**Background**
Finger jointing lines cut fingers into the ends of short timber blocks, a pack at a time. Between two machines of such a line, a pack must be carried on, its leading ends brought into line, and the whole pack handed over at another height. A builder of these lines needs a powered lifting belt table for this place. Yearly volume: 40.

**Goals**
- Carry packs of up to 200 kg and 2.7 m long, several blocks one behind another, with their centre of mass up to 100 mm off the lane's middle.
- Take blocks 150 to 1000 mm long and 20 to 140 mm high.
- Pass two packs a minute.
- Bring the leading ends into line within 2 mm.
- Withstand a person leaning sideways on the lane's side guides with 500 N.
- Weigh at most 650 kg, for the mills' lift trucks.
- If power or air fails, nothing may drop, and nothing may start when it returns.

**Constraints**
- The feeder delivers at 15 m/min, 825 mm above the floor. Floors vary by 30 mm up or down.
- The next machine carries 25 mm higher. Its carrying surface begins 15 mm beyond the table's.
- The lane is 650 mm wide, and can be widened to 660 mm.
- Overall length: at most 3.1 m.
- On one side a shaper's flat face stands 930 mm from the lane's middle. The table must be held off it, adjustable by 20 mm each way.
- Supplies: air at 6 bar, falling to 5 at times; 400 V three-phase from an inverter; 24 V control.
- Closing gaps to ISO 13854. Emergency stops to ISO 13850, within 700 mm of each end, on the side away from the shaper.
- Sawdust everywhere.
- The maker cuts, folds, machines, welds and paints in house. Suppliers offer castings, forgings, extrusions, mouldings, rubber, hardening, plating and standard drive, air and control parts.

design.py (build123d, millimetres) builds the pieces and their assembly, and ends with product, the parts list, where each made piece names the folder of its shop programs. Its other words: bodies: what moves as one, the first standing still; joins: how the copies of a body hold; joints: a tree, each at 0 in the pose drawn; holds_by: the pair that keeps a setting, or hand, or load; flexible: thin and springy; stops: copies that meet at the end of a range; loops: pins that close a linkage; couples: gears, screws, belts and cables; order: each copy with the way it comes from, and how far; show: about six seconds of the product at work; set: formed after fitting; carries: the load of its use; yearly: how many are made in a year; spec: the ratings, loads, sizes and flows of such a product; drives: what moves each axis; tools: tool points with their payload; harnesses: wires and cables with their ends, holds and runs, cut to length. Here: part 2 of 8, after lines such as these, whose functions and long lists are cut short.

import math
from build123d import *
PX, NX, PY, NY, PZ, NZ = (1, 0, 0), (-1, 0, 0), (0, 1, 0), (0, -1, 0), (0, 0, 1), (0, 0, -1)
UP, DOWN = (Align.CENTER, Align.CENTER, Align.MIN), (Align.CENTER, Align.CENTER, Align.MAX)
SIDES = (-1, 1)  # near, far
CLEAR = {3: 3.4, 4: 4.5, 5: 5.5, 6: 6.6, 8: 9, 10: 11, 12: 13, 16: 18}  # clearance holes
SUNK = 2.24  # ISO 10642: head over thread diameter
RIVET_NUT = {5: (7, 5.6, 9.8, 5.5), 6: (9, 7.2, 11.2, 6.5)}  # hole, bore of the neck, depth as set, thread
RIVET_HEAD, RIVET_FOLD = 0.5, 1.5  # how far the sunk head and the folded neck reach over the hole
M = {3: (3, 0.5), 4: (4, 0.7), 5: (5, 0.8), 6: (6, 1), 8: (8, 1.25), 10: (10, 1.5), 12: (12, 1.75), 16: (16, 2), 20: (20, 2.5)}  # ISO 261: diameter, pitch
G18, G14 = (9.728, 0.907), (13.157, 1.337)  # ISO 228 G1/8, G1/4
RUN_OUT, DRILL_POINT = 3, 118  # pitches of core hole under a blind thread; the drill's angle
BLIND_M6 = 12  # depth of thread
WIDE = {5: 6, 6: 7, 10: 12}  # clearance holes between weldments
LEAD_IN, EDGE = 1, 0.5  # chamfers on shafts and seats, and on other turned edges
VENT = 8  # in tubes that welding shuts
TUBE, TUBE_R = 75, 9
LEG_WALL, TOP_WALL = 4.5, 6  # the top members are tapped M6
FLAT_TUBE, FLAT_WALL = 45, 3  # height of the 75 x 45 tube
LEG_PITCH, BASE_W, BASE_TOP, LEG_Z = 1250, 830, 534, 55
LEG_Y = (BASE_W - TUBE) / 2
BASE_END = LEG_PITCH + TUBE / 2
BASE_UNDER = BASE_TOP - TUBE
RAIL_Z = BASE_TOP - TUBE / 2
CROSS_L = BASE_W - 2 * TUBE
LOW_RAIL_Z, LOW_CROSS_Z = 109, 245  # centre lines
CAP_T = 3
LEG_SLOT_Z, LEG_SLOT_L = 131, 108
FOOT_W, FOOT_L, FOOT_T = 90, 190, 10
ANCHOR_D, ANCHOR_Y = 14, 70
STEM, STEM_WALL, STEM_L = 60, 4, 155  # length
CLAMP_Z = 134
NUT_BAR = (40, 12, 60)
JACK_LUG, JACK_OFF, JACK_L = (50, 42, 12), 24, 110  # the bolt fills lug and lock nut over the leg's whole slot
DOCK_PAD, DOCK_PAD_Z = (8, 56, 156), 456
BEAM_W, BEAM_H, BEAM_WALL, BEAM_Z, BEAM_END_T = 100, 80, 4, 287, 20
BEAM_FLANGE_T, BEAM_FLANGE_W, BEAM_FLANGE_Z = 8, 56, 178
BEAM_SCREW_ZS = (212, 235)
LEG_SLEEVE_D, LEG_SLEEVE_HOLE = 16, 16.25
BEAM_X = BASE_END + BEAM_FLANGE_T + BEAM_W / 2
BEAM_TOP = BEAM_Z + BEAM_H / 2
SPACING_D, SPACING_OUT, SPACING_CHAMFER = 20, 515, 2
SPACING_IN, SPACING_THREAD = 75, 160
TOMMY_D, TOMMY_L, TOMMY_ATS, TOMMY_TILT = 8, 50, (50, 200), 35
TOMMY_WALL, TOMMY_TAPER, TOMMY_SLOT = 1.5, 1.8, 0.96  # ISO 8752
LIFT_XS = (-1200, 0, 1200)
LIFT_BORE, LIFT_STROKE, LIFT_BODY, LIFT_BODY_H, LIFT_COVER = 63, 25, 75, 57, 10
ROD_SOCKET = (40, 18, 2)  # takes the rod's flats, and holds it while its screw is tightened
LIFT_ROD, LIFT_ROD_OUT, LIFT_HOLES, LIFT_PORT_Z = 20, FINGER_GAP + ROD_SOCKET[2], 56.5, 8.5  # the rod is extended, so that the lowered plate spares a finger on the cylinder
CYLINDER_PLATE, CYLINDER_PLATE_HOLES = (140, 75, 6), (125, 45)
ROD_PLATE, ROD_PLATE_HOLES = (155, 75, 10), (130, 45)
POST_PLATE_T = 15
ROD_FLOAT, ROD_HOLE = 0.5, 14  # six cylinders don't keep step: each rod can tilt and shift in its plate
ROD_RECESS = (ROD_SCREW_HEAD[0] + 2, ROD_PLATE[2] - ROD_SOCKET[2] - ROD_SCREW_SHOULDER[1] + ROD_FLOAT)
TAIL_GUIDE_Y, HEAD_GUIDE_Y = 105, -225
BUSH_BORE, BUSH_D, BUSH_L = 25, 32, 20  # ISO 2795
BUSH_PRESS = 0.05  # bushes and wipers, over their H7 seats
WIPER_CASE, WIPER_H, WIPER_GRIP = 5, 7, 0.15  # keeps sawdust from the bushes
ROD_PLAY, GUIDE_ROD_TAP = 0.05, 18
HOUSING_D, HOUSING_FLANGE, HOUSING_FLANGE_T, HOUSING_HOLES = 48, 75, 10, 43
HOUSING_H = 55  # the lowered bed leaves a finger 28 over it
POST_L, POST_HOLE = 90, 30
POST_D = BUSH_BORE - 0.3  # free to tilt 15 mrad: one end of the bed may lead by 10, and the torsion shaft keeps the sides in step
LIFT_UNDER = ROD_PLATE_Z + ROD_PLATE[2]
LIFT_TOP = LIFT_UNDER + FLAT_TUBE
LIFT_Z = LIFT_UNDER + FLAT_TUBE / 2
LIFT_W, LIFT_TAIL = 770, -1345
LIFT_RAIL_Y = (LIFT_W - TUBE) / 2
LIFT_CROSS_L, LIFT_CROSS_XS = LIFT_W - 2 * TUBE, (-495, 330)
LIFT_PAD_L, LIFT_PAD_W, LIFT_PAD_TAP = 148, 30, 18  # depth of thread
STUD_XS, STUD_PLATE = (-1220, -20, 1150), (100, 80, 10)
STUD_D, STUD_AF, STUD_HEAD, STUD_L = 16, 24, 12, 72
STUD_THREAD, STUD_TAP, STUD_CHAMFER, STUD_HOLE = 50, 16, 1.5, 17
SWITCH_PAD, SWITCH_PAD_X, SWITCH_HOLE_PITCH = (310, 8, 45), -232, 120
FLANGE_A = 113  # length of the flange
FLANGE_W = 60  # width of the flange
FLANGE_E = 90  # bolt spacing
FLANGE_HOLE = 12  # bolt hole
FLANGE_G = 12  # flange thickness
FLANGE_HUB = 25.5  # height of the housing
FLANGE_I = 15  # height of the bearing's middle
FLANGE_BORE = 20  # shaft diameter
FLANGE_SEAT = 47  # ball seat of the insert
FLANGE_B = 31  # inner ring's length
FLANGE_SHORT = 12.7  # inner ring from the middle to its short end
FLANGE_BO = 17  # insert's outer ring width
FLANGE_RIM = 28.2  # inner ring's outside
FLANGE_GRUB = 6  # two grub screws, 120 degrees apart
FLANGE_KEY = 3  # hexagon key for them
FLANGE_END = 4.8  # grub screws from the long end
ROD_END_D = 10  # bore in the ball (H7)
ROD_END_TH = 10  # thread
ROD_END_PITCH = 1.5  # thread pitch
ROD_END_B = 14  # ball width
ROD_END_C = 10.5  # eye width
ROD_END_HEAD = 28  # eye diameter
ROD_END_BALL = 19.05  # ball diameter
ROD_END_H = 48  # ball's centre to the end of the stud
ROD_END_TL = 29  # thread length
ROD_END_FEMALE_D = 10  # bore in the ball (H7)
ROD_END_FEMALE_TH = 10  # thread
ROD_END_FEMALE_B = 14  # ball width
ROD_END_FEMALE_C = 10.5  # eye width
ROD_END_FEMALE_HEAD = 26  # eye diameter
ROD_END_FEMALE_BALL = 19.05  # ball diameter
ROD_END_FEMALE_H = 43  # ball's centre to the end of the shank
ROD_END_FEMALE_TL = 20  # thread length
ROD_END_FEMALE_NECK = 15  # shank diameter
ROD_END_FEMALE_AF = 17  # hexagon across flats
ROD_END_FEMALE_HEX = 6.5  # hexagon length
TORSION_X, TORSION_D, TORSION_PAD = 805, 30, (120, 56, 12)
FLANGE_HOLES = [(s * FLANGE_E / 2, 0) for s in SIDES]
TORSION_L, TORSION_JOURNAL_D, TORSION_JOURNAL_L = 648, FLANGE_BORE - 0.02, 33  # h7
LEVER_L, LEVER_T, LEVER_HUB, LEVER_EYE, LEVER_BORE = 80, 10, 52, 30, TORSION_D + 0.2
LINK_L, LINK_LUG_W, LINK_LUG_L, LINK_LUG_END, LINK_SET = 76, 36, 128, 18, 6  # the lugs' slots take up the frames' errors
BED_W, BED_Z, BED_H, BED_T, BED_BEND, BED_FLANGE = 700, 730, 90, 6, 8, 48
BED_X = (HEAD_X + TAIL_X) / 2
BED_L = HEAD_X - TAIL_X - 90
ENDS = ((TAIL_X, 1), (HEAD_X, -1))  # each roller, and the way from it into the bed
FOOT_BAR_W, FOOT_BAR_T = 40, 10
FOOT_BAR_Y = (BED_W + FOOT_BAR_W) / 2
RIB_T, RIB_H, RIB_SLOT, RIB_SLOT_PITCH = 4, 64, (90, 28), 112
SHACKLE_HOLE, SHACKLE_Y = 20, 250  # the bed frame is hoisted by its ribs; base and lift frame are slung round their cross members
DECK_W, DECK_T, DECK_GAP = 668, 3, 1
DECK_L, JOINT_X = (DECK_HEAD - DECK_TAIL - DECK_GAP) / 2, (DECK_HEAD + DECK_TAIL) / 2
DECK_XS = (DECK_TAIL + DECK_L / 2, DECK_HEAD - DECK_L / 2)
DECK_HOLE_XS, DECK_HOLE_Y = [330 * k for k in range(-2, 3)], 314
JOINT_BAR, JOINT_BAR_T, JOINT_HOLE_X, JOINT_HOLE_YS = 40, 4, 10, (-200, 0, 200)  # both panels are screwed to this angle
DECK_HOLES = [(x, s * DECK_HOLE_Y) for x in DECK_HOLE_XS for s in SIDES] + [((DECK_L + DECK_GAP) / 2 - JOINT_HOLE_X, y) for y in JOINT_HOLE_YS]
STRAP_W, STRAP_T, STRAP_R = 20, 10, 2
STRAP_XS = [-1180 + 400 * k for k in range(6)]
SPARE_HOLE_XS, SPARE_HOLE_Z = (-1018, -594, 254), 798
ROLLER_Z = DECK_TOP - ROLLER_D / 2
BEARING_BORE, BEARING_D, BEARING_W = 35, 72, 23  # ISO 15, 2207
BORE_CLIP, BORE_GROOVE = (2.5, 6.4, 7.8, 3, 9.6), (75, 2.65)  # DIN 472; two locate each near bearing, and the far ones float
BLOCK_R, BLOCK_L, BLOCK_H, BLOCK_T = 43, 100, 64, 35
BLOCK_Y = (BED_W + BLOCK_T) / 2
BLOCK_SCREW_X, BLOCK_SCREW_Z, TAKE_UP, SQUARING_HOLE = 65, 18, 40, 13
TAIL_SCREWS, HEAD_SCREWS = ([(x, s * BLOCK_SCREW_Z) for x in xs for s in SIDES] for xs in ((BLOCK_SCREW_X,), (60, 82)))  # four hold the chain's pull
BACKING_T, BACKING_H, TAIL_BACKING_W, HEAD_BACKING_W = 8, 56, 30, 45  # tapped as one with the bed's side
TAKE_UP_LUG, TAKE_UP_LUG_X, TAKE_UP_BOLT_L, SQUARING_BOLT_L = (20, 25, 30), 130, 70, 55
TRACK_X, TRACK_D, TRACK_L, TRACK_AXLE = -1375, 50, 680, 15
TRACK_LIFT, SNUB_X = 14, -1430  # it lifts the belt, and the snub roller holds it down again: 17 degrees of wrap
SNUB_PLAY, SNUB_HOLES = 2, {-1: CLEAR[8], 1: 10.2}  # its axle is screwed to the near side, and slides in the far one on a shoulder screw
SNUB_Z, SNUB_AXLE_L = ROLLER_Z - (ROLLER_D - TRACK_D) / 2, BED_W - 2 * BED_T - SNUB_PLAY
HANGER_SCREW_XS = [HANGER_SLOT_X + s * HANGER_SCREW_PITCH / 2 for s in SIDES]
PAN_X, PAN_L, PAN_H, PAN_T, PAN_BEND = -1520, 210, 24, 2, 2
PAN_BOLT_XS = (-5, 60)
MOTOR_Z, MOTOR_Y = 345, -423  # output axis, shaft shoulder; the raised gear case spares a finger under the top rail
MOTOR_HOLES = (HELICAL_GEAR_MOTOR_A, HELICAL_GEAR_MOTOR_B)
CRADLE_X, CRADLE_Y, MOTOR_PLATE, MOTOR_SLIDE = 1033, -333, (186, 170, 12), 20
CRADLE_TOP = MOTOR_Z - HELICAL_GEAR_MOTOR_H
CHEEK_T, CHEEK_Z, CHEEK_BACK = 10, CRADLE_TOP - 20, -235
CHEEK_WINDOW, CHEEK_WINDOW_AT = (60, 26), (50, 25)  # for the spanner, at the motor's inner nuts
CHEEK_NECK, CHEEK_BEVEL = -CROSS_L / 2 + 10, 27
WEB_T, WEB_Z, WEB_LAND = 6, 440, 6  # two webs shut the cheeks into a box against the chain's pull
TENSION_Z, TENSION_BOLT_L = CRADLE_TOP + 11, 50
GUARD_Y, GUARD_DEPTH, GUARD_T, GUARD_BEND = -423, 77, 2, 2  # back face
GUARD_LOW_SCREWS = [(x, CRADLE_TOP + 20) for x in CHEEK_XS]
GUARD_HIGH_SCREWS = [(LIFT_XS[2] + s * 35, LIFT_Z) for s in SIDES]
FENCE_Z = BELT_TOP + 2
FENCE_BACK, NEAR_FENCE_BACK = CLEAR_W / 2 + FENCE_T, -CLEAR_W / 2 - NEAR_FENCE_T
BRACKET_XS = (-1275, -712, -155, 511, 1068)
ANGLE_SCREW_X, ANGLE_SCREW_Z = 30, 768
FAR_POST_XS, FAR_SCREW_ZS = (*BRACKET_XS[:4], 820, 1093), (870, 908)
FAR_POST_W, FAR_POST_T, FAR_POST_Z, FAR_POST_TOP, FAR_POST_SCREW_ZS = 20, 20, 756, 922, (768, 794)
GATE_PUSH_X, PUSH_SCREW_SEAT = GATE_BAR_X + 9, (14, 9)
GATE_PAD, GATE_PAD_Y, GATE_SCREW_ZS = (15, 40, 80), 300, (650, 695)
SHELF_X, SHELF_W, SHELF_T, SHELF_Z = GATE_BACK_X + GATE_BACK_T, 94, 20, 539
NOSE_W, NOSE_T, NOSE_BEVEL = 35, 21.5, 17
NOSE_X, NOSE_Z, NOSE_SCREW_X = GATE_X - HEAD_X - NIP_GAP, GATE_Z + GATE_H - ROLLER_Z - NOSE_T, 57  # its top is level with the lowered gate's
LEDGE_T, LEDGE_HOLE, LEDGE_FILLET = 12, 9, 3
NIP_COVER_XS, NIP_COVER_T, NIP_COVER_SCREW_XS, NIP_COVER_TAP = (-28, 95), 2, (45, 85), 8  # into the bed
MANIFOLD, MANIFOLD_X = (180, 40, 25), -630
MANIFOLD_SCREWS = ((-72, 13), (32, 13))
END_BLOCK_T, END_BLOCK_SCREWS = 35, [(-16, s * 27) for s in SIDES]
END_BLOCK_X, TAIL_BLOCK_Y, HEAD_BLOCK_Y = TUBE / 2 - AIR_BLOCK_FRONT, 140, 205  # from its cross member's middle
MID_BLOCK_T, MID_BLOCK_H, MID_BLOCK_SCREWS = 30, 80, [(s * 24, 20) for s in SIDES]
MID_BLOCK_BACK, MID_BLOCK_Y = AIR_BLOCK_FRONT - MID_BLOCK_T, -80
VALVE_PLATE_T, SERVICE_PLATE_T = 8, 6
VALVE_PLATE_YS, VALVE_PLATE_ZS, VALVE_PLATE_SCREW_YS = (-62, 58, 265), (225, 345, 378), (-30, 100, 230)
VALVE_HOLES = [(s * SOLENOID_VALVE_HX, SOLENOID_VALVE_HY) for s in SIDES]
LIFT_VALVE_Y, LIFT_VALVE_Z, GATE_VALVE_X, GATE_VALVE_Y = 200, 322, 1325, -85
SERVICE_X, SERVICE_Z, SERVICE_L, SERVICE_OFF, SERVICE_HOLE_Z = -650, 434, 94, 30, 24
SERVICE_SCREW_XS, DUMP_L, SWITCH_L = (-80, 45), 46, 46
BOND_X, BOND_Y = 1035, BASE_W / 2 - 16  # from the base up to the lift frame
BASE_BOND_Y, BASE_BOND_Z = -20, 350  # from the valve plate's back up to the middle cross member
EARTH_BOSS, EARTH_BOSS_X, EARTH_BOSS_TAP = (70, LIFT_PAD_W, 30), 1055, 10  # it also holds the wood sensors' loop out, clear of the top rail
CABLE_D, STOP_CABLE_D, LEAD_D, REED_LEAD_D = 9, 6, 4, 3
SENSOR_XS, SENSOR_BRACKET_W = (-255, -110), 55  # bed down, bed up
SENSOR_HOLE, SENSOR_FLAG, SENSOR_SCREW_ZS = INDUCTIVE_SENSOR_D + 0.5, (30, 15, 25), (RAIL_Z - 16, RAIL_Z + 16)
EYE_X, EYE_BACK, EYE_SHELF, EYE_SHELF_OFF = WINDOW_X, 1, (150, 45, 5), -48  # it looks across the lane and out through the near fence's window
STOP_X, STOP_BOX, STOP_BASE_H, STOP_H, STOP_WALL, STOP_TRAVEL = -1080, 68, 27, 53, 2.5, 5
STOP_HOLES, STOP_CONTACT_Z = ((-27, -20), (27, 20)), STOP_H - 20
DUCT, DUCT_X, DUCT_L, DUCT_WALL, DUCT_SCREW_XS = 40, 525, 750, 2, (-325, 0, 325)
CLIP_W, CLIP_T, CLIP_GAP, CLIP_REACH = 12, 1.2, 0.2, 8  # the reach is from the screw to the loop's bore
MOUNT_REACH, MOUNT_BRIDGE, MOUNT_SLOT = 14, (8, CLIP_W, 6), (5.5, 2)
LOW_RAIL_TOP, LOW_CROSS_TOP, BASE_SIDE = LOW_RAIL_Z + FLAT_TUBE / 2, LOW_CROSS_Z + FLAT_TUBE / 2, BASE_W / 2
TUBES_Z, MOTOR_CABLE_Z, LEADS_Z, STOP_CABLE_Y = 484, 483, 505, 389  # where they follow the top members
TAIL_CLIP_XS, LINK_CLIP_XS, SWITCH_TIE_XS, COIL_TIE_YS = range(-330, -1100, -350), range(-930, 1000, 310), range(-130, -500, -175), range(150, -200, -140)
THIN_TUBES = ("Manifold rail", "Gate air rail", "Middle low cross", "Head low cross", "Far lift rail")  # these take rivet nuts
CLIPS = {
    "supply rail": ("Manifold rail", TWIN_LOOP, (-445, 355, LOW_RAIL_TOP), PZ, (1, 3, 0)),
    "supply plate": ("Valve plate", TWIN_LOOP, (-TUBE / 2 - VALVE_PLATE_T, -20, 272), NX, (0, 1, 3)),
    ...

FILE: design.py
TIES = {
    "leads in": ("Far top rail", 14, (sum(SENSOR_XS) / 2, 365, BASE_UNDER), NZ, NX),
    "heights": ("Far top rail", 14, (sum(SENSOR_XS) / 2, BASE_SIDE, RAIL_Z), PY, NX),
    **{name: ("Far top rail", d, (x, BASE_SIDE, LEADS_Z), PY, PZ) for name, d, x in (
        ("leads middle", 12, -20), ("leads duct 1", 12, 125), ("leads duct 2", 12, 985), ("leads head", 10, 1100))},
    "leads out": ("Far top rail", 10, (1190, LEG_Y, BASE_UNDER), NZ, NX),
    "leads cross": ("Head top cross", 10, (LEG_PITCH + 10, 305, BASE_UNDER), NZ, (1, 1, 0)),
    "reeds": ("Gate shelf", 2 * REED_LEAD_D, (GATE_PUSH_X + MOUNT_REACH, 110, SHELF_Z), NZ, NX),
    **{f"coils {k}": ("End beam", leads * LEAD_D, (BEAM_X - BEAM_W / 2, y, BEAM_Z + 18), NX, NZ) for k, (y, leads) in enumerate(zip(COIL_TIE_YS, (2, 1, 1)), 1)},
    "wood lift": ("Earth boss", 2 * LEAD_D, (1085, LIFT_W / 2 + EARTH_BOSS[1], LIFT_Z), PY, NX),
    "wood shelf": ("Sensor shelf", 2 * LEAD_D, (EYE_X - 112, FENCE_BACK + 14, FENCE_Z + EYE_SHELF[2]), PZ, PY),
    "switch cross": ("Middle low cross", LEAD_D, (-TUBE / 2, 315, LOW_CROSS_Z + MOUNT_REACH / 2), NX, NZ),
    **{f"switch rail {k + 1}": ("Manifold rail", LEAD_D, (x, BASE_SIDE, LOW_RAIL_Z + MOUNT_REACH / 2), PY, NZ) for k, x in enumerate(SWITCH_TIE_XS)},
    "line cables": ("Middle low cross", CABLE_D + STOP_CABLE_D, (-8, 310, LOW_CROSS_TOP), PZ, NX),  # these two relieve the plugs of the line's own cables, which are tied on site
    "line trunk": ("Valve plate", CABLE_D, (-TUBE / 2 - VALVE_PLATE_T, 190, 255), NX, NZ),
}
HOLDERS = CLIPS | TIES


# ---------------------------------------------------------------- shared features

def aim(point, way=PZ, x=None):
    """A place with its z axis along way."""
    return Location(Plane(origin=point, x_dir=x, z_dir=way))


def corners(a, b):
    return [(s * a / 2, t * b / 2) for s in SIDES for t in SIDES]


def drill(d, depth, way, points):
    with Locations(*[aim(p, way) for p in points]):
        Cylinder(d / 2, depth, align=UP, mode=Mode.SUBTRACT)


def core(size):
    """The tap drill of a thread."""
    return round(size[0] - size[1], 1)


def tap(size, length, way, points, depth=None):
    """Blind threads, with the core hole and the drill's point beyond them."""
    r, depth = core(size) / 2, depth or length + RUN_OUT * size[1]
    drill(size[0], length, way, points)
    drill(2 * r, depth, way, points)
    with Locations(*[aim(p, way) * Pos(0, 0, depth) for p in points]):
        Cone(r, 0, r / math.tan(math.radians(DRILL_POINT / 2)), align=UP, mode=Mode.SUBTRACT)


def boss(d, height, way, points):
    with Locations(*[aim(p, way) for p in points]):
        Cylinder(d / 2, height, align=UP)


def countersink(m, depth, way, points):
    drill(CLEAR[m], depth, way, points)
    with Locations(*[aim(p, way) for p in points]):
        Cone(SUNK * m / 2, m / 2, (SUNK - 1) * m / 2, align=UP, mode=Mode.SUBTRACT)


def hexagon(flats, z, height, mode=Mode.ADD):
    with BuildSketch(Plane.XY.offset(z)) as outline:
        RegularPolygon(flats / 2, 6, major_radius=False)
    extrude(outline.sketch, amount=height, mode=mode)


def box_tube(plane, w, h, wall, start, end, r=None):
    r = r or 2 * wall
    with BuildSketch(plane.offset(start)) as section:
        RectangleRounded(w, h, r)
        RectangleRounded(w - 2 * wall, h - 2 * wall, r - wall, mode=Mode.SUBTRACT)
    extrude(section.sketch, amount=end - start)


def top_tube(plane, length):
    box_tube(plane, TUBE, TUBE, TOP_WALL, -length / 2, length / 2, TUBE_R)


def rivet_holes(m, way, points):
    """Through the flat tube's wall, sunk so that a rivet nut lies flush."""
    r = RIVET_NUT[m][0] / 2
    drill(2 * r, FLAT_WALL, way, points)
    with Locations(*[aim(p, way) for p in points]):
        Cone(r + RIVET_HEAD, r, RIVET_HEAD, align=UP, mode=Mode.SUBTRACT)


def ring(outside, bore, height):
    with BuildPart() as part:
        Cylinder(outside / 2, height, align=UP)
        Hole(bore / 2)
    return part.part


def holder_seat(name):
    """The place of a clip's or tie mount's screw, with its x axis toward what is held."""
    piece, d, foot, out, toward = HOLDERS[name]
    reach = MOUNT_REACH if name in TIES else CLIP_REACH + d / 2
    return aim(Vector(foot) + Vector(toward).normalized() * reach, out, -Vector(toward))


def seats_on(*pieces):
    return [holder_seat(name) for name, (piece, *_) in HOLDERS.items() if piece in pieces]


def clip_holes(name, origin, wall):
    """M5 for the clips and tie mounts on a piece whose origin stands there."""
    for seat in seats_on(name):
        if name in THIN_TUBES:
            rivet_holes(5, -seat.z_axis.direction, [seat.position - origin])
        else:
            drill(5, wall, -seat.z_axis.direction, [seat.position - origin])


def end_edges(builder):
    levels = builder.edges().filter_by(GeomType.CIRCLE).group_by(Axis.Z)
    return levels[0] + levels[-1]


def round_edges(builder, d):
    """The round edges of that diameter, level by level from below."""
    return builder.edges().filter_by(GeomType.CIRCLE).filter_by(lambda edge: math.isclose(2 * edge.radius, d)).group_by(Axis.Z)


def circlip(size, groove, out):
    """As fitted. From its groove's floor it stands outward (1) on a shaft, or inward (-1) in a bore."""
    thickness, back, lug, hole, gap = size
    r = groove[0] / 2
    eye_r, eye_x = r + out * lug / 2, (gap + lug) / 2
    eyes = [(s * eye_x, -math.sqrt(eye_r ** 2 - eye_x ** 2)) for s in SIDES]
    with BuildPart() as clip:
        with BuildSketch():
            Circle(r + lug)
            with Locations((0, out * 0.2 * back)):
                Circle(r + out * 0.8 * back, mode=Mode.INTERSECT if out > 0 else Mode.SUBTRACT)
            with Locations(*eyes):
                Circle(lug / 2 + 0.2)
                Circle(hole / 2, mode=Mode.SUBTRACT)
            Circle(r, mode=Mode.SUBTRACT if out > 0 else Mode.INTERSECT)
            Rectangle(gap, 2 * r, align=(Align.CENTER, Align.MAX), mode=Mode.SUBTRACT)
        extrude(amount=thickness)
    return clip.part


# ---------------------------------------------------------------- base

def make_leg():
    with BuildPart() as leg:
        box_tube(Plane.XY, TUBE, TUBE, LEG_WALL, 0, BASE_UNDER - LEG_Z, TUBE_R)
        with BuildSketch(Plane.XZ):
            with Locations((0, LEG_SLOT_Z - LEG_Z)):
                SlotOverall(LEG_SLOT_L, CLEAR[12], rotation=90)
        extrude(amount=TUBE, mode=Mode.SUBTRACT)
    return leg.part


def make_head_leg():
    with BuildPart() as leg:
        add(make_leg())
        drill(LEG_SLEEVE_HOLE, TUBE, NX, [(TUBE / 2, 0, z - LEG_Z) for z in BEAM_SCREW_ZS])
    return leg.part


def make_leg_sleeve():
    return ring(LEG_SLEEVE_D, CLEAR[10], TUBE)  # keeps the beam's screws from crushing the leg


def top_rail(name, side):
    with BuildPart() as rail:
        top_tube(Plane.YZ, 2 * (BASE_END - CAP_T))
        drill(6, TOP_WALL, NZ, [(x + u, v, TUBE / 2) for x in LIFT_XS for u, v in corners(*CYLINDER_PLATE_HOLES)])
        clip_holes(name, (0, side * LEG_Y, RAIL_Z), TOP_WALL)
    return rail.part


def make_near_top_rail():
    return top_rail("Near top rail", -1)


def make_far_top_rail():
    with BuildPart() as rail:
        add(top_rail("Far top rail", 1))
        drill(6, TOP_WALL, NY, [(SERVICE_X + x, TUBE / 2, 0) for x in SERVICE_SCREW_XS])
        drill(6, TOP_WALL, NY, [(x, TUBE / 2, z - RAIL_Z) for x in SENSOR_XS for z in SENSOR_SCREW_ZS])
        drill(5, TOP_WALL, NY, [(DUCT_X + x, TUBE / 2, 0) for x in DUCT_SCREW_XS])
        drill(5, TOP_WALL, NZ, [(BOND_X, BOND_Y - LEG_Y, TUBE / 2)])  # earth
    return rail.part


def tube_cap(h, r):
    with BuildPart() as cap:
        with BuildSketch():
            RectangleRounded(TUBE, h, r)
        extrude(amount=CAP_T)
    return cap.part


def make_rail_cap():
    return tube_cap(TUBE, TUBE_R)


def end_top_cross(name, guide_y, block_y, inward):
    with BuildPart() as cross:
        top_tube(Plane.XZ, CROSS_L)
        drill(POST_HOLE, TOP_WALL, NZ, [(0, guide_y, TUBE / 2)])
        drill(6, TOP_WALL, NZ, [(u, guide_y + v, TUBE / 2) for u, v in corners(HOUSING_HOLES, HOUSING_HOLES)])
        drill(5, TOP_WALL, PZ, [(inward * (END_BLOCK_X + u), block_y + v, -TUBE / 2) for u, v in END_BLOCK_SCREWS])
        clip_holes(name, (-inward * LEG_PITCH, 0, RAIL_Z), TOP_WALL)
    return cross.part


def make_tail_top_cross():
    return end_top_cross("Tail top cross", TAIL_GUIDE_Y, TAIL_BLOCK_Y, 1)


def make_head_top_cross():
    return end_top_cross("Head top cross", HEAD_GUIDE_Y, HEAD_BLOCK_Y, -1)


def make_middle_top_cross():
    with BuildPart() as cross:
        top_tube(Plane.XZ, CROSS_L)
        drill(5, TOP_WALL, PX, [(-TUBE / 2, MID_BLOCK_Y + y, z - TUBE / 2) for y, z in MID_BLOCK_SCREWS])
        drill(5, TOP_WALL, PX, [(-TUBE / 2, BASE_BOND_Y, 0)])  # earth
        clip_holes("Middle top cross", (0, 0, RAIL_Z), TOP_WALL)
    return cross.part


def flat_tube(plane, length):
    with BuildPart() as tube:
        box_tube(plane, TUBE, FLAT_TUBE, FLAT_WALL, -length / 2, length / 2)
        drill(VENT, FLAT_WALL, PZ, [(0, 0, -FLAT_TUBE / 2)])
    return tube.part


def make_low_rail():
    return flat_tube(Plane.YZ, LEG_PITCH - TUBE)


def make_manifold_rail():
    with BuildPart() as rail:
        add(make_low_rail())
        rivet_holes(5, NZ, [(MANIFOLD_X + LEG_PITCH / 2 + u, v, FLAT_TUBE / 2) for u, v in MANIFOLD_SCREWS])
        clip_holes("Manifold rail", (-LEG_PITCH / 2, LEG_Y, LOW_RAIL_Z), FLAT_WALL)
    return rail.part


def make_gate_air_rail():
    with BuildPart() as rail:
        add(make_low_rail())
        clip_holes("Gate air rail", (LEG_PITCH / 2, LEG_Y, LOW_RAIL_Z), FLAT_WALL)
    return rail.part


def make_low_cross():
    return flat_tube(Plane.XZ, CROSS_L)


def make_middle_low_cross():
    with BuildPart() as cross:
        add(make_low_cross())
        rivet_holes(6, PX, [(-TUBE / 2, y, 0) for y in VALVE_PLATE_SCREW_YS])
        clip_holes("Middle low cross", (0, 0, LOW_CROSS_Z), FLAT_WALL)
    return cross.part


def make_head_low_cross():
    with BuildPart() as cross:
        add(make_low_cross())
        clip_holes("Head low cross", (LEG_PITCH, 0, LOW_CROSS_Z), FLAT_WALL)
    return cross.part


def make_jack_lug():
    with BuildPart() as lug:
        Box(*JACK_LUG, align=(Align.CENTER, Align.MIN, Align.MIN))
        fillet(lug.edges().filter_by(Axis.Z).group_by(Axis.Y)[-1], 6)
        with Locations((0, JACK_OFF)):
            Hole(12 / 2)
    return lug.part


def make_docking_pad():
    with BuildPart() as pad:
        Box(*DOCK_PAD, align=(Align.MIN, Align.CENTER, Align.CENTER))
        fillet(pad.edges().filter_by(Axis.X), 2)
    return pad.part


def make_foot_plate():
    with BuildPart() as plate:
        with BuildSketch():
            RectangleRounded(FOOT_W, FOOT_L, 4)
            with Locations((0, -ANCHOR_Y)):
                Circle(ANCHOR_D / 2, mode=Mode.SUBTRACT)
        extrude(amount=FOOT_T)
    return plate.part


def make_foot_stem():
    with BuildPart() as stem:
        box_tube(Plane.XY, STEM, STEM, STEM_WALL, 0, STEM_L)
        drill(CLEAR[12], STEM_WALL, PY, [(0, -STEM / 2, CLAMP_Z - FOOT_T)])
    return stem.part


def make_stem_bar():
    with BuildPart() as bar:
        Box(*NUT_BAR, align=(Align.CENTER, Align.MIN, Align.MAX))
        drill(12, NUT_BAR[1], PY, [(0, 0, CLAMP_Z - FOOT_T - STEM_L)])
    return bar.part


def make_end_beam():
    with BuildPart() as beam:
        box_tube(Plane.XZ, BEAM_W, BEAM_H, BEAM_WALL, BEAM_END_T - BASE_W / 2, BASE_W / 2 - BEAM_END_T)
        drill(4, BEAM_WALL, NZ, [(GATE_VALVE_X - BEAM_X + v, GATE_VALVE_Y - u, BEAM_H / 2) for u, v in VALVE_HOLES])
        clip_holes("End beam", (BEAM_X, 0, BEAM_Z), BEAM_WALL)
    return beam.part


def make_beam_end_plate():
    with BuildPart() as plate:
        with BuildSketch():
            RectangleRounded(BEAM_W, BEAM_H, 2 * BEAM_WALL)
        extrude(amount=BEAM_END_T)
        Hole(SPACING_D / 2)
    return plate.part


def make_beam_flange():
    with BuildPart() as flange:
        Box(BEAM_FLANGE_T, BEAM_FLANGE_W, BEAM_TOP - BEAM_FLANGE_Z, align=(Align.MIN, Align.CENTER, Align.MIN))
        fillet(flange.edges().filter_by(Axis.X), 2)
        drill(WIDE[10], BEAM_FLANGE_T, PX, [(0, 0, z - BEAM_FLANGE_Z) for z in BEAM_SCREW_ZS])
    return flange.part


def make_spacing_rod():
    with BuildPart() as rod:
        boss(SPACING_D, SPACING_IN + SPACING_OUT, PZ, [(0, 0, -SPACING_IN)])
        chamfer(end_edges(rod), SPACING_CHAMFER)
        drill(TOMMY_D, SPACING_D, PX, [(-SPACING_D / 2, 0, SPACING_OUT - at) for at in TOMMY_ATS])
    return rod.part


def make_tommy_bar():
    with BuildPart() as pin:  # ISO 8752, drawn as it sits in the rod; 8.5 to 8.8 across when free
        Cylinder(TOMMY_D / 2, TOMMY_L, align=DOWN)
        chamfer(end_edges(pin), TOMMY_TAPER, TOMMY_WALL / 2)
        Hole(TOMMY_D / 2 - TOMMY_WALL)
        Box(TOMMY_SLOT, TOMMY_D, TOMMY_L, align=(Align.CENTER, Align.MAX, Align.MAX), mode=Mode.SUBTRACT)
    return pin.part


# ---------------------------------------------------------------- lift

def make_cylinder_plate():
    with BuildPart() as plate:
        Box(*CYLINDER_PLATE, align=UP)
        fillet(plate.edges().filter_by(Axis.Z), 4)
        with Locations(*corners(*CYLINDER_PLATE_HOLES)):
            Hole(WIDE[6] / 2)
        countersink(8, CYLINDER_PLATE[2], PZ, corners(LIFT_HOLES, LIFT_HOLES))
    return plate.part


def lift_plate(thickness):
    with BuildPart() as plate:
        Box(*ROD_PLATE[:2], thickness, align=UP)
        fillet(plate.edges().filter_by(Axis.Z), 4)
        with Locations(*corners(*ROD_PLATE_HOLES)):
            Hole(WIDE[6] / 2)
    return plate.part


def make_rod_plate():
    with BuildPart() as plate:
        add(lift_plate(ROD_PLATE[2]))
        with BuildSketch():
            SlotOverall(*ROD_SOCKET[:2])
        extrude(amount=ROD_SOCKET[2], mode=Mode.SUBTRACT)
        Hole(ROD_HOLE / 2)
        drill(*ROD_RECESS, NZ, [(0, 0, ROD_PLATE[2])])
    return plate.part


def make_post_plate():
    with BuildPart() as plate:
        add(lift_plate(POST_PLATE_T))
        countersink(10, POST_PLATE_T, NZ, [(0, 0, POST_PLATE_T)])
    return plate.part


def make_lift_cylinder_body():
    with BuildPart() as body:
        with BuildSketch() as profile:
            Rectangle(LIFT_BODY, LIFT_BODY)
            chamfer(profile.vertices(), 9)
            with PolarLocations(LIFT_BODY / 2, 4):
                with Locations((0, -15), (0, 15)):
                    Rectangle(7, 5, mode=Mode.SUBTRACT)  # sensor grooves
        extrude(amount=LIFT_BODY_H)
        drill(LIFT_BORE, LIFT_BODY_H - 2 * LIFT_COVER, PZ, [(0, 0, LIFT_COVER)])
        drill(LIFT_ROD + 0.1, LIFT_COVER, NZ, [(0, 0, LIFT_BODY_H)])
        drill(8, 16, PZ, corners(LIFT_HOLES, LIFT_HOLES))
        drill(6.8, LIFT_BODY_H, PZ, corners(LIFT_HOLES, LIFT_HOLES))
        drill(G18[0], 8, NX, [(LIFT_BODY / 2, 0, z) for z in (LIFT_PORT_Z, LIFT_BODY_H - LIFT_PORT_Z)])
    return body.part


def make_lift_cylinder_rod():
    top = LIFT_BODY_H + LIFT_ROD_OUT
    with BuildPart() as rod:
        boss(LIFT_BORE - 0.1, LIFT_BODY_H - 2 * LIFT_COVER - LIFT_STROKE, PZ, [(0, 0, LIFT_COVER)])  # piston
        boss(LIFT_ROD, top - LIFT_COVER, PZ, [(0, 0, LIFT_COVER)])
        with Locations((0, -LIFT_ROD / 2, top), (0, LIFT_ROD / 2, top)):
            Box(LIFT_ROD, 3, 7, align=DOWN, mode=Mode.SUBTRACT)  # spanner flats
        drill(10, 18, NZ, [(0, 0, top)])
    return rod.part


def make_guide_housing():
    with BuildPart() as housing:
        Cylinder(HOUSING_FLANGE / 2, HOUSING_FLANGE_T, align=UP)
        Cylinder(HOUSING_D / 2, HOUSING_H, align=UP)
        Hole(BUSH_D / 2)
        chamfer(end_edges(housing), EDGE)
        with Locations(*corners(HOUSING_HOLES, HOUSING_HOLES)):
            Hole(WIDE[6] / 2)
    return housing.part


def make_guide_post():
    with BuildPart() as post:
        Cylinder(POST_D / 2, POST_L, align=DOWN)
        chamfer(end_edges(post), LEAD_IN)
        tap(M[10], GUIDE_ROD_TAP, NZ, [(0, 0, 0)])
    return post.part


def plain_bush(bore, d, length):
    with BuildPart() as bush:
        add(ring(d + BUSH_PRESS, bore, length))
        chamfer(end_edges(bush), EDGE)
    return bush.part


def rod_wiper(rod, d):
    lip, inside, outside = rod / 2 - WIPER_GRIP, rod / 2 + 1, (d + BUSH_PRESS) / 2
    with BuildPart() as wiper:
        with BuildSketch(Plane.XZ):
            with Locations((0, -WIPER_H)):
                Polygon((inside, 0), (outside, 0), (outside, WIPER_CASE), (inside + 1, WIPER_CASE), (lip + 0.6, WIPER_H), (lip, WIPER_H), (inside, WIPER_CASE - 1), align=None)
        revolve(axis=Axis.Z)
    return wiper.part


def make_guide_bush():
    return plain_bush(BUSH_BORE, BUSH_D, BUSH_L)


def make_guide_wiper():
    return rod_wiper(POST_D, BUSH_D)


def make_near_lift_rail():
    with BuildPart() as rail:
        box_tube(Plane.YZ, TUBE, FLAT_TUBE, FLAT_WALL, LIFT_TAIL + CAP_T, BASE_END - CAP_T)
        rivet_holes(6, PZ, [(x + s * ROD_PLATE_HOLES[0] / 2, LIFT_RAIL_Y - LEG_Y + ROD_PLATE_HOLES[1] / 2, -FLAT_TUBE / 2) for x in LIFT_XS for s in SIDES])
        drill(STUD_HOLE, FLAT_WALL, NZ, [(x, LIFT_RAIL_Y - FOOT_BAR_Y, FLAT_TUBE / 2) for x in STUD_XS])
    return rail.part


def make_far_lift_rail():
    with BuildPart() as rail:
        add(make_near_lift_rail())
        mirror(about=Plane.XZ, mode=Mode.REPLACE)
        clip_holes("Far lift rail", (0, LIFT_RAIL_Y, LIFT_Z), FLAT_WALL)
    return rail.part


def make_earth_boss():
    with BuildPart() as block:
        Box(*EARTH_BOSS, align=(Align.CENTER, Align.MIN, Align.CENTER))
        tap(M[5], EARTH_BOSS_TAP, NY, [(x - EARTH_BOSS_X, EARTH_BOSS[1], 0) for x in (BOND_X, holder_seat("wood lift").position.X)])
    return block.part


def make_lift_cross():
    return flat_tube(Plane.XZ, LIFT_CROSS_L)


def guided_cross(guide_y):
    with BuildPart() as cross:
        add(make_lift_cross())
        rivet_holes(6, PZ, [(v, guide_y + u, -FLAT_TUBE / 2) for u, v in corners(*ROD_PLATE_HOLES)])
    return cross.part


def make_tail_lift_cross():
    return guided_cross(TAIL_GUIDE_Y)


def make_head_lift_cross():
    return guided_cross(HEAD_GUIDE_Y)


def make_lift_rail_cap():
    return tube_cap(FLAT_TUBE, 2 * FLAT_WALL)


def make_lift_pad():
    with BuildPart() as pad:
        Box(LIFT_PAD_L, LIFT_PAD_W, FLAT_TUBE)
        tap(M[6], LIFT_PAD_TAP, PZ, [(s * ROD_PLATE_HOLES[0] / 2, 0, -FLAT_TUBE / 2) for s in SIDES])
    return pad.part


def make_guard_lift_pad():
    with BuildPart() as pad:
        add(make_lift_pad())
        tap(M[6], BLIND_M6, PY, [(x - LIFT_XS[2], -LIFT_PAD_W / 2, 0) for x, z in GUARD_HIGH_SCREWS])
    return pad.part


def make_stud_plate():
    with BuildPart() as plate:
        Box(*STUD_PLATE, align=UP)
        fillet(plate.edges().filter_by(Axis.Z), 4)
        Hole(STUD_D / 2)
    return plate.part


def make_mounting_strip():
    with BuildPart() as strip:
        Box(*SWITCH_PAD, align=(Align.CENTER, Align.MAX, Align.CENTER))
        drill(8, SWITCH_PAD[1], NY, [(k * SWITCH_HOLE_PITCH, 0, -4) for k in (-1, 0, 1)])
    return strip.part


def make_cradle_cheek():
    inner, top = -LIFT_CROSS_L / 2, LIFT_TOP - 2 * FLAT_WALL
    with BuildPart() as cheek:  # reaches round the top rail
        with BuildSketch(Plane.YZ):
            with Locations((-CRADLE_Y, -CRADLE_TOP)):
                Polygon((GUARD_Y, CHEEK_Z), (CHEEK_BACK, CHEEK_Z), (CHEEK_BACK, top - CHEEK_BEVEL), (CHEEK_BACK - CHEEK_BEVEL, top), (inner, top),
                        (inner, LIFT_UNDER), (CHEEK_NECK, LIFT_UNDER), (CHEEK_NECK, MOTOR_Z + 40), (GUARD_Y, CHEEK_Z + 60), align=None)
            with Locations(CHEEK_WINDOW_AT):
                RectangleRounded(*CHEEK_WINDOW, 6, mode=Mode.SUBTRACT)
        extrude(amount=CHEEK_T / 2, both=True)
        drill(8, CHEEK_T, PX, [(-CHEEK_T / 2, 0, TENSION_Z - CRADLE_TOP)])
        tap(M[6], BLIND_M6, PY, [(0, GUARD_Y - CRADLE_Y, GUARD_LOW_SCREWS[0][1] - CRADLE_TOP)])
    return cheek.part

def make_cradle_web():
    with BuildPart() as web:
        Box(MOTOR_PLATE[0], WEB_T, LIFT_UNDER - WEB_Z, align=UP)
    return web.part


def make_motor_plate():
    with BuildPart() as plate:
        with BuildSketch():
            Rectangle(*MOTOR_PLATE[:2])
            with Locations(*corners(*MOTOR_HOLES)):
                SlotCenterToCenter(MOTOR_SLIDE, CLEAR[8], mode=Mode.SUBTRACT)
        extrude(amount=-MOTOR_PLATE[2])
    return plate.part


def make_gate_pad():
    with BuildPart() as pad:
        Box(*GATE_PAD, align=(Align.MIN, Align.CENTER, Align.MIN))
        drill(10, GATE_PAD[0], PX, [(0, 0, z - LIFT_UNDER) for z in GATE_SCREW_ZS])
    return pad.part


def make_bed_stud():
    with BuildPart() as stud:
        Cylinder(STUD_D / 2, STUD_L, align=DOWN)
        chamfer(stud.edges().sort_by(Axis.Z)[0], STUD_CHAMFER)
        hexagon(STUD_AF, 0, -STUD_HEAD)
        tap(M[10], STUD_TAP, NZ, [(0, 0, 0)])
    return stud.part


# ---------------------------------------------------------------- torsion shaft

def make_bearing_pad():
    with BuildPart() as pad:
        Box(*TORSION_PAD, align=DOWN)
        fillet(pad.edges().filter_by(Axis.Z), 4)
        with Locations(*FLANGE_HOLES):
            Hole(10 / 2)
    return pad.part


def make_flange_housing():
    with BuildPart() as housing:
        with BuildSketch():
            Circle(FLANGE_W / 2)
            with Locations((-FLANGE_E / 2, 0), (FLANGE_E / 2, 0)):
                Circle((FLANGE_A - FLANGE_E) / 2)
            make_hull()
        extrude(amount=FLANGE_G)
        fillet(housing.edges().group_by(Axis.Z)[-1], 1.5)
        with Locations((0, 0, FLANGE_G)):
            Cone(FLANGE_W / 2 - 2, 0.46 * FLANGE_W, FLANGE_HUB - FLANGE_G, align=(Align.CENTER, Align.CENTER, Align.MIN))
        with Locations(Pos(0, 0, (FLANGE_G + FLANGE_HUB) / 2 + 1) * Rot(0, 0, -50) * Rot(0, 90, 0)):  # the grease nipple
            Cylinder(3.5, FLANGE_W / 2 + 4, align=(Align.CENTER, Align.CENTER, Align.MIN))
            Cylinder(2.2, FLANGE_W / 2 + 8, align=(Align.CENTER, Align.CENTER, Align.MIN))
        with Locations((0, 0, FLANGE_I)):
            Sphere(FLANGE_SEAT / 2 + 0.05, mode=Mode.SUBTRACT)  # the insert swivels in this seat
        with Locations((0, 0, FLANGE_I / 2)):
            Box(FLANGE_SEAT + 0.1, FLANGE_BO + 0.6, FLANGE_I, mode=Mode.SUBTRACT)  # the insert goes in here, turned on edge
        Cylinder(0.43 * FLANGE_W, 0.7 * FLANGE_G, mode=Mode.SUBTRACT)  # the back is hollow
        with Locations((-FLANGE_E / 2, 0), (FLANGE_E / 2, 0)):
            Cylinder(FLANGE_HOLE / 2, 3 * FLANGE_G, mode=Mode.SUBTRACT)
    return housing.part


def make_flange_outer_ring():
    with BuildPart() as ring:
        Sphere(FLANGE_SEAT / 2)
        Cylinder(FLANGE_SEAT, FLANGE_BO, mode=Mode.INTERSECT)
        Cylinder(FLANGE_RIM / 2 + 0.05, FLANGE_BO, mode=Mode.SUBTRACT)
        with Locations((0, 0, -FLANGE_BO / 2), (0, 0, FLANGE_BO / 2)):
            Cylinder(0.2 * FLANGE_RIM + 0.3 * FLANGE_SEAT, 2.4, mode=Mode.SUBTRACT)  # the seals lie a little deep
    return Pos(0, 0, FLANGE_I) * ring.part


def make_flange_inner_ring():
    with BuildPart() as ring:
        Cylinder(FLANGE_RIM / 2, FLANGE_B, align=(Align.CENTER, Align.CENTER, Align.MIN))
        chamfer(ring.edges().filter_by(GeomType.CIRCLE), 0.6)
        Cylinder(FLANGE_BORE / 2, 3 * FLANGE_B, mode=Mode.SUBTRACT)
        for turn in (-100, 20):
            side = Pos(0, 0, FLANGE_B - FLANGE_END) * Rot(0, 0, turn) * Pos(FLANGE_RIM / 2, 0, 0) * Rot(0, 90, 0)
            with Locations(side):
                Cylinder(FLANGE_GRUB / 2, 1.6, mode=Mode.SUBTRACT)  # a grub screw, just under the surface
            with BuildSketch(Plane(side)):
                RegularPolygon(FLANGE_KEY / math.sqrt(3), 6)
            extrude(amount=-3, mode=Mode.SUBTRACT)
    return Pos(0, 0, FLANGE_I - FLANGE_SHORT) * ring.part


def make_torsion_shaft():
    with BuildPart() as shaft:
        Cylinder(TORSION_JOURNAL_D / 2, TORSION_L)
        chamfer(end_edges(shaft), LEAD_IN)
        Cylinder(TORSION_D / 2, TORSION_L - 2 * TORSION_JOURNAL_L)
    return shaft.part


def make_torsion_lever():
    taper = math.degrees(math.acos((LEVER_HUB - LEVER_EYE) / 2 / LEVER_L))
    flank = [Vector(x, 0) + Vector(d / 2, 0).rotate(Axis.Z, taper) for x, d in ((LEVER_L, LEVER_EYE), (0, LEVER_HUB))]
    with BuildPart() as lever:
        with BuildSketch():
            with BuildLine():
                RadiusArc(flank[0], (LEVER_L + LEVER_EYE / 2, 0), LEVER_EYE / 2)
                Line(*flank)
                RadiusArc((-LEVER_HUB / 2, 0), flank[1], LEVER_HUB / 2)
                mirror(about=Plane.XZ)
            make_face()
        extrude(amount=LEVER_T / 2, both=True)
        Hole(LEVER_BORE / 2)
        with Locations((LEVER_L, 0)):
            Hole(ROD_END_D / 2)
    return lever.part


def make_link_lug():
    with BuildPart() as lug:
        with BuildSketch(Plane.XZ):
            with Locations((0, -LINK_LUG_END)):
                RectangleRounded(LINK_LUG_W, LINK_LUG_L, 4, align=(Align.CENTER, Align.MIN))
            SlotCenterToCenter(LINK_SET, CLEAR[10], rotation=90, mode=Mode.SUBTRACT)
        extrude(amount=LEVER_T / 2, both=True)
    return lug.part


def make_rod_end_body():
    with BuildPart() as body:
        with Locations(Location((0, 0, 0), (90, 0, 0))):
            Cylinder(ROD_END_HEAD / 2, ROD_END_C)
        fillet(body.edges().filter_by(GeomType.CIRCLE), ROD_END_C * 0.15)
        with BuildSketch(Plane.XZ):  # half of the neck and stud, turned about z
            with BuildLine():
                Polyline((0, -ROD_END_BALL / 4 - ROD_END_HEAD / 4), (ROD_END_TH * 0.58, -ROD_END_BALL / 4 - ROD_END_HEAD / 4), (ROD_END_TH * 0.56, -ROD_END_HEAD / 2 - ROD_END_PITCH), (ROD_END_TH / 2, ROD_END_TL - ROD_END_H), (ROD_END_TH / 2, ROD_END_PITCH - ROD_END_H), (ROD_END_TH / 2 - ROD_END_PITCH * 0.7, -ROD_END_H), (0, -ROD_END_H), close=True)
            make_face()
        revolve(axis=Axis.Z)
        with Locations(Location((0, ROD_END_C / 2, 0), (90, 0, 0)), Location((0, -ROD_END_C / 2, 0), (90, 0, 0))):
            Cylinder(ROD_END_BALL * 0.35 + ROD_END_HEAD * 0.15, ROD_END_C * 0.1, mode=Mode.SUBTRACT)  # the race lies a little below the eye's faces
        Sphere(ROD_END_BALL / 2 + 0.03, mode=Mode.SUBTRACT)
    return body.part


def make_rod_end_ball():
    with BuildPart() as ball:
        Sphere(ROD_END_BALL / 2)
        Box(ROD_END_BALL, ROD_END_B, ROD_END_BALL, mode=Mode.INTERSECT)
        with Locations(Location((0, 0, 0), (90, 0, 0))):
            Cylinder(ROD_END_D / 2, ROD_END_B, mode=Mode.SUBTRACT)
    return ball.part


def make_rod_end_female_body():
    with BuildPart() as body:
        with Locations(Location((0, 0, 0), (90, 0, 0))):
            Cylinder(ROD_END_FEMALE_HEAD / 2, ROD_END_FEMALE_C)
        fillet(body.edges().filter_by(GeomType.CIRCLE), ROD_END_FEMALE_C * 0.15)
        with Locations((0, 0, -ROD_END_FEMALE_H)):
            Cylinder(ROD_END_FEMALE_NECK / 2, ROD_END_FEMALE_H - ROD_END_FEMALE_BALL / 4 - ROD_END_FEMALE_HEAD / 4, align=(Align.CENTER, Align.CENTER, Align.MIN))
        with BuildSketch(Plane.XY.offset(-ROD_END_FEMALE_H)):
            RegularPolygon(ROD_END_FEMALE_AF / 2, 6, major_radius=False)
        extrude(amount=ROD_END_FEMALE_HEX)
        with Locations((0, 0, -ROD_END_FEMALE_H)):
            Cylinder(ROD_END_FEMALE_TH / 2, ROD_END_FEMALE_TL, align=(Align.CENTER, Align.CENTER, Align.MIN), mode=Mode.SUBTRACT)  # tapped
        with Locations(Location((0, ROD_END_FEMALE_C / 2, 0), (90, 0, 0)), Location((0, -ROD_END_FEMALE_C / 2, 0), (90, 0, 0))):
            Cylinder(ROD_END_FEMALE_BALL * 0.35 + ROD_END_FEMALE_HEAD * 0.15, ROD_END_FEMALE_C * 0.1, mode=Mode.SUBTRACT)  # the race lies a little below the eye's faces
        Sphere(ROD_END_FEMALE_BALL / 2 + 0.03, mode=Mode.SUBTRACT)
    return body.part


def make_rod_end_female_ball():
    with BuildPart() as ball:
        Sphere(ROD_END_FEMALE_BALL / 2)
        Box(ROD_END_FEMALE_BALL, ROD_END_FEMALE_B, ROD_END_FEMALE_BALL, mode=Mode.INTERSECT)
        with Locations(Location((0, 0, 0), (90, 0, 0))):
            Cylinder(ROD_END_FEMALE_D / 2, ROD_END_FEMALE_B, mode=Mode.SUBTRACT)
    return ball.part


# ---------------------------------------------------------------- bed

def bed_side(side):
    """A folded angle with its outer face on y = 0 and its lower edge on z = 0."""
    inward = (0, -side, 0)
    with BuildPart() as angle:
        with BuildSketch(Plane.YZ) as section:
            toward = Align.MIN if side < 0 else Align.MAX
            Rectangle(BED_FLANGE, BED_H, align=(toward, Align.MIN))
            with Locations((-side * BED_T, -BED_T)):
                Rectangle(BED_FLANGE, BED_H, align=(toward, Align.MIN), mode=Mode.SUBTRACT)
            fillet(section.vertices().sort_by_distance((-side * BED_T, BED_H - BED_T))[0], BED_BEND)
            fillet(section.vertices().sort_by_distance((0, BED_H))[0], BED_BEND + BED_T)
        extrude(amount=BED_L / 2, both=True)
        drill(4, BED_T, NZ, [(x + u - BED_X, side * (DECK_HOLE_Y - BED_W / 2), BED_H) for x in DECK_XS for u in DECK_HOLE_XS])
        drill(10, BED_T, inward, [(x + way * u - BED_X, 0, ROLLER_Z + v - BED_Z) for (x, way), screws in zip(ENDS, (TAIL_SCREWS, HEAD_SCREWS)) for u, v in screws])
        drill(SNUB_HOLES[side], BED_T, inward, [(SNUB_X - BED_X, 0, SNUB_Z - BED_Z)])
    return angle.part


def make_near_bed_side():
    with BuildPart() as side:
        add(bed_side(-1))
        drill(CLEAR[10], BED_T, PY, [(x + s * ANGLE_SCREW_X - BED_X, 0, ANGLE_SCREW_Z - BED_Z) for x in BRACKET_XS for s in SIDES])
        drill(CLEAR[6], BED_T, PY, [(x - BED_X, 0, SPARE_HOLE_Z - BED_Z) for x in SPARE_HOLE_XS])
    return side.part


def make_far_bed_side():
    with BuildPart() as side:
        add(bed_side(1))
        drill(6, BED_T, NY, [(x - BED_X, 0, z - BED_Z) for x in FAR_POST_XS for z in FAR_POST_SCREW_ZS])
        drill(4, BED_T, NY, [(STOP_X + v - BED_X, 0, ROLLER_Z + u - BED_Z) for u, v in STOP_HOLES])
        clip_holes("Far bed side", (BED_X, BED_W / 2, BED_Z), BED_T)
    return side.part


def make_bed_bar():
    with BuildPart() as bar:
        Box(BED_L, FOOT_BAR_W, FOOT_BAR_T, align=UP)
        with Locations(*[(x - BED_X, 0) for x in (*STUD_XS, *STRAP_XS)]):
            Hole(WIDE[10] / 2)
        with Locations(*[(TRACK_X + x - BED_X, 0) for x in HANGER_SCREW_XS], *[(PAN_X + x - BED_X, 0) for x in PAN_BOLT_XS]):
            Hole(8 / 2)
    return bar.part


def make_bed_rib():
    with BuildPart() as rib:
        with BuildSketch(Plane.YZ):
            Rectangle(BED_W - 2 * BED_T, RIB_H, align=(Align.CENTER, Align.MAX))
            with Locations((-BED_W / 2, 0), (BED_W / 2, 0)):
                RectangleRounded(2 * BED_FLANGE + 4, 2 * (BED_T + BED_BEND), 3, mode=Mode.SUBTRACT)  # clears the flanges
            with Locations(*[(s * SHACKLE_Y, -RIB_H / 2) for s in SIDES]):
                Circle(SHACKLE_HOLE / 2, mode=Mode.SUBTRACT)
            with Locations((0, -RIB_H / 2)), GridLocations(RIB_SLOT_PITCH, 0, 4, 1):
                SlotOverall(*RIB_SLOT, mode=Mode.SUBTRACT)
        extrude(amount=RIB_T / 2, both=True)
    return rib.part


def make_joint_bar():
    with BuildPart() as angle:
        with BuildSketch(Plane.YZ):
            Rectangle(JOINT_BAR, JOINT_BAR_T, align=Align.MIN)
            Rectangle(JOINT_BAR_T, JOINT_BAR, align=Align.MIN)
        extrude(amount=BED_W / 2 - BED_FLANGE, both=True)
        drill(4, JOINT_BAR_T, PZ, [(y, JOINT_BAR / 2 + s * JOINT_HOLE_X) for y in JOINT_HOLE_YS for s in SIDES])
    return angle.part


def backing_plate(width, screws):
    with BuildPart() as plate:
        with Locations(((screws[0][0] + screws[-1][0]) / 2, 0)):
            Box(width, BACKING_H, BACKING_T, align=UP)
        with Locations(*screws):
            Hole(10 / 2)
    return plate.part


def make_backing_plate():
    return backing_plate(TAIL_BACKING_W, TAIL_SCREWS)


def make_head_backing_plate():
    return backing_plate(HEAD_BACKING_W, HEAD_SCREWS)


def make_take_up_lug():
    with BuildPart() as lug:
        Box(*TAKE_UP_LUG)
        drill(10, TAKE_UP_LUG[0], PX, [(-TAKE_UP_LUG[0] / 2, 0, 0)])
    return lug.part


def make_deck_panel():
    with BuildPart() as deck:
        Box(DECK_L, DECK_W, DECK_T, align=UP)
        fillet(deck.edges().filter_by(Axis.Z), 3)
        countersink(4, DECK_T, NZ, [(x, y, DECK_T) for x, y in DECK_HOLES])
    return deck.part


def make_return_bar():
    with BuildPart() as bar:  # the returning belt sags onto it
        with BuildSketch(Plane.XZ):
            RectangleRounded(STRAP_W, STRAP_T, STRAP_R, align=(Align.CENTER, Align.MAX))
        extrude(amount=BED_W / 2 + FOOT_BAR_W, both=True)
        with Locations((0, -FOOT_BAR_Y), (0, FOOT_BAR_Y)):
            Hole(10 / 2)
    return bar.part


def bearing_seat(block):
    Hole(BEARING_D / 2)  # ISO 15 outer ring, H7
    chamfer([edge for level in round_edges(block, BEARING_D) for edge in level], LEAD_IN)
    for s in SIDES:
        drill(*BORE_GROOVE, (0, 0, s), [(0, 0, (BLOCK_T + s * BEARING_W) / 2)])  # DIN 472


def make_bearing_block():
    with BuildPart() as block:
        with BuildSketch():
            Circle(BLOCK_R)
            with Locations((0, BLOCK_R)):
                Rectangle(BLOCK_L, BLOCK_R + BLOCK_H / 2, align=(Align.MIN, Align.MAX))
            with Locations(*TAIL_SCREWS):
                SlotCenterToCenter(TAKE_UP, CLEAR[10], mode=Mode.SUBTRACT)
        extrude(amount=BLOCK_T)
        bearing_seat(block)
        tap(M[4], NIP_COVER_TAP, NY, [(x, BLOCK_R, BLOCK_T / 2) for x in NIP_COVER_SCREW_XS])
    return block.part


def make_head_bearing_block():
    with BuildPart() as block:
        with BuildSketch() as outline:
            Circle(BLOCK_R)
            with Locations((0, BLOCK_R)):
                Rectangle(BLOCK_L, BLOCK_R + BLOCK_H / 2, align=(Align.MIN, Align.MAX))
            with Locations((0, NOSE_Z)):
                Rectangle(NOSE_X, LEDGE_T, align=Align.MAX)  # the nose bar's ledge
            for z in (NOSE_Z, NOSE_Z - LEDGE_T):
                fillet(outline.vertices().sort_by_distance((-BLOCK_R, z))[0], LEDGE_FILLET)
        extrude(amount=BLOCK_T)
        bearing_seat(block)
        with Locations(*HEAD_SCREWS):
            Hole(SQUARING_HOLE / 2)
        drill(LEDGE_HOLE, LEDGE_T, NY, [(-NOSE_SCREW_X, NOSE_Z, BLOCK_T / 2)])
        tap(M[4], NIP_COVER_TAP, NY, [(x, BLOCK_R, BLOCK_T / 2) for x in NIP_COVER_SCREW_XS])
    return block.part


def make_nose_bar():
    tip, top = NOSE_X - NOSE_W, NOSE_Z + NOSE_T
    with BuildPart() as bar:
        with BuildSketch(Plane.XZ):
            Polygon((tip + NOSE_BEVEL, NOSE_Z), (NOSE_X, NOSE_Z), (NOSE_X, top), (tip, top), (tip, NOSE_Z + NOSE_BEVEL), align=None)
        extrude(amount=BED_W / 2 + BLOCK_T, both=True)
        drill(6, NOSE_T, PZ, [(NOSE_SCREW_X, s * BLOCK_Y, NOSE_Z) for s in SIDES])
    return bar.part
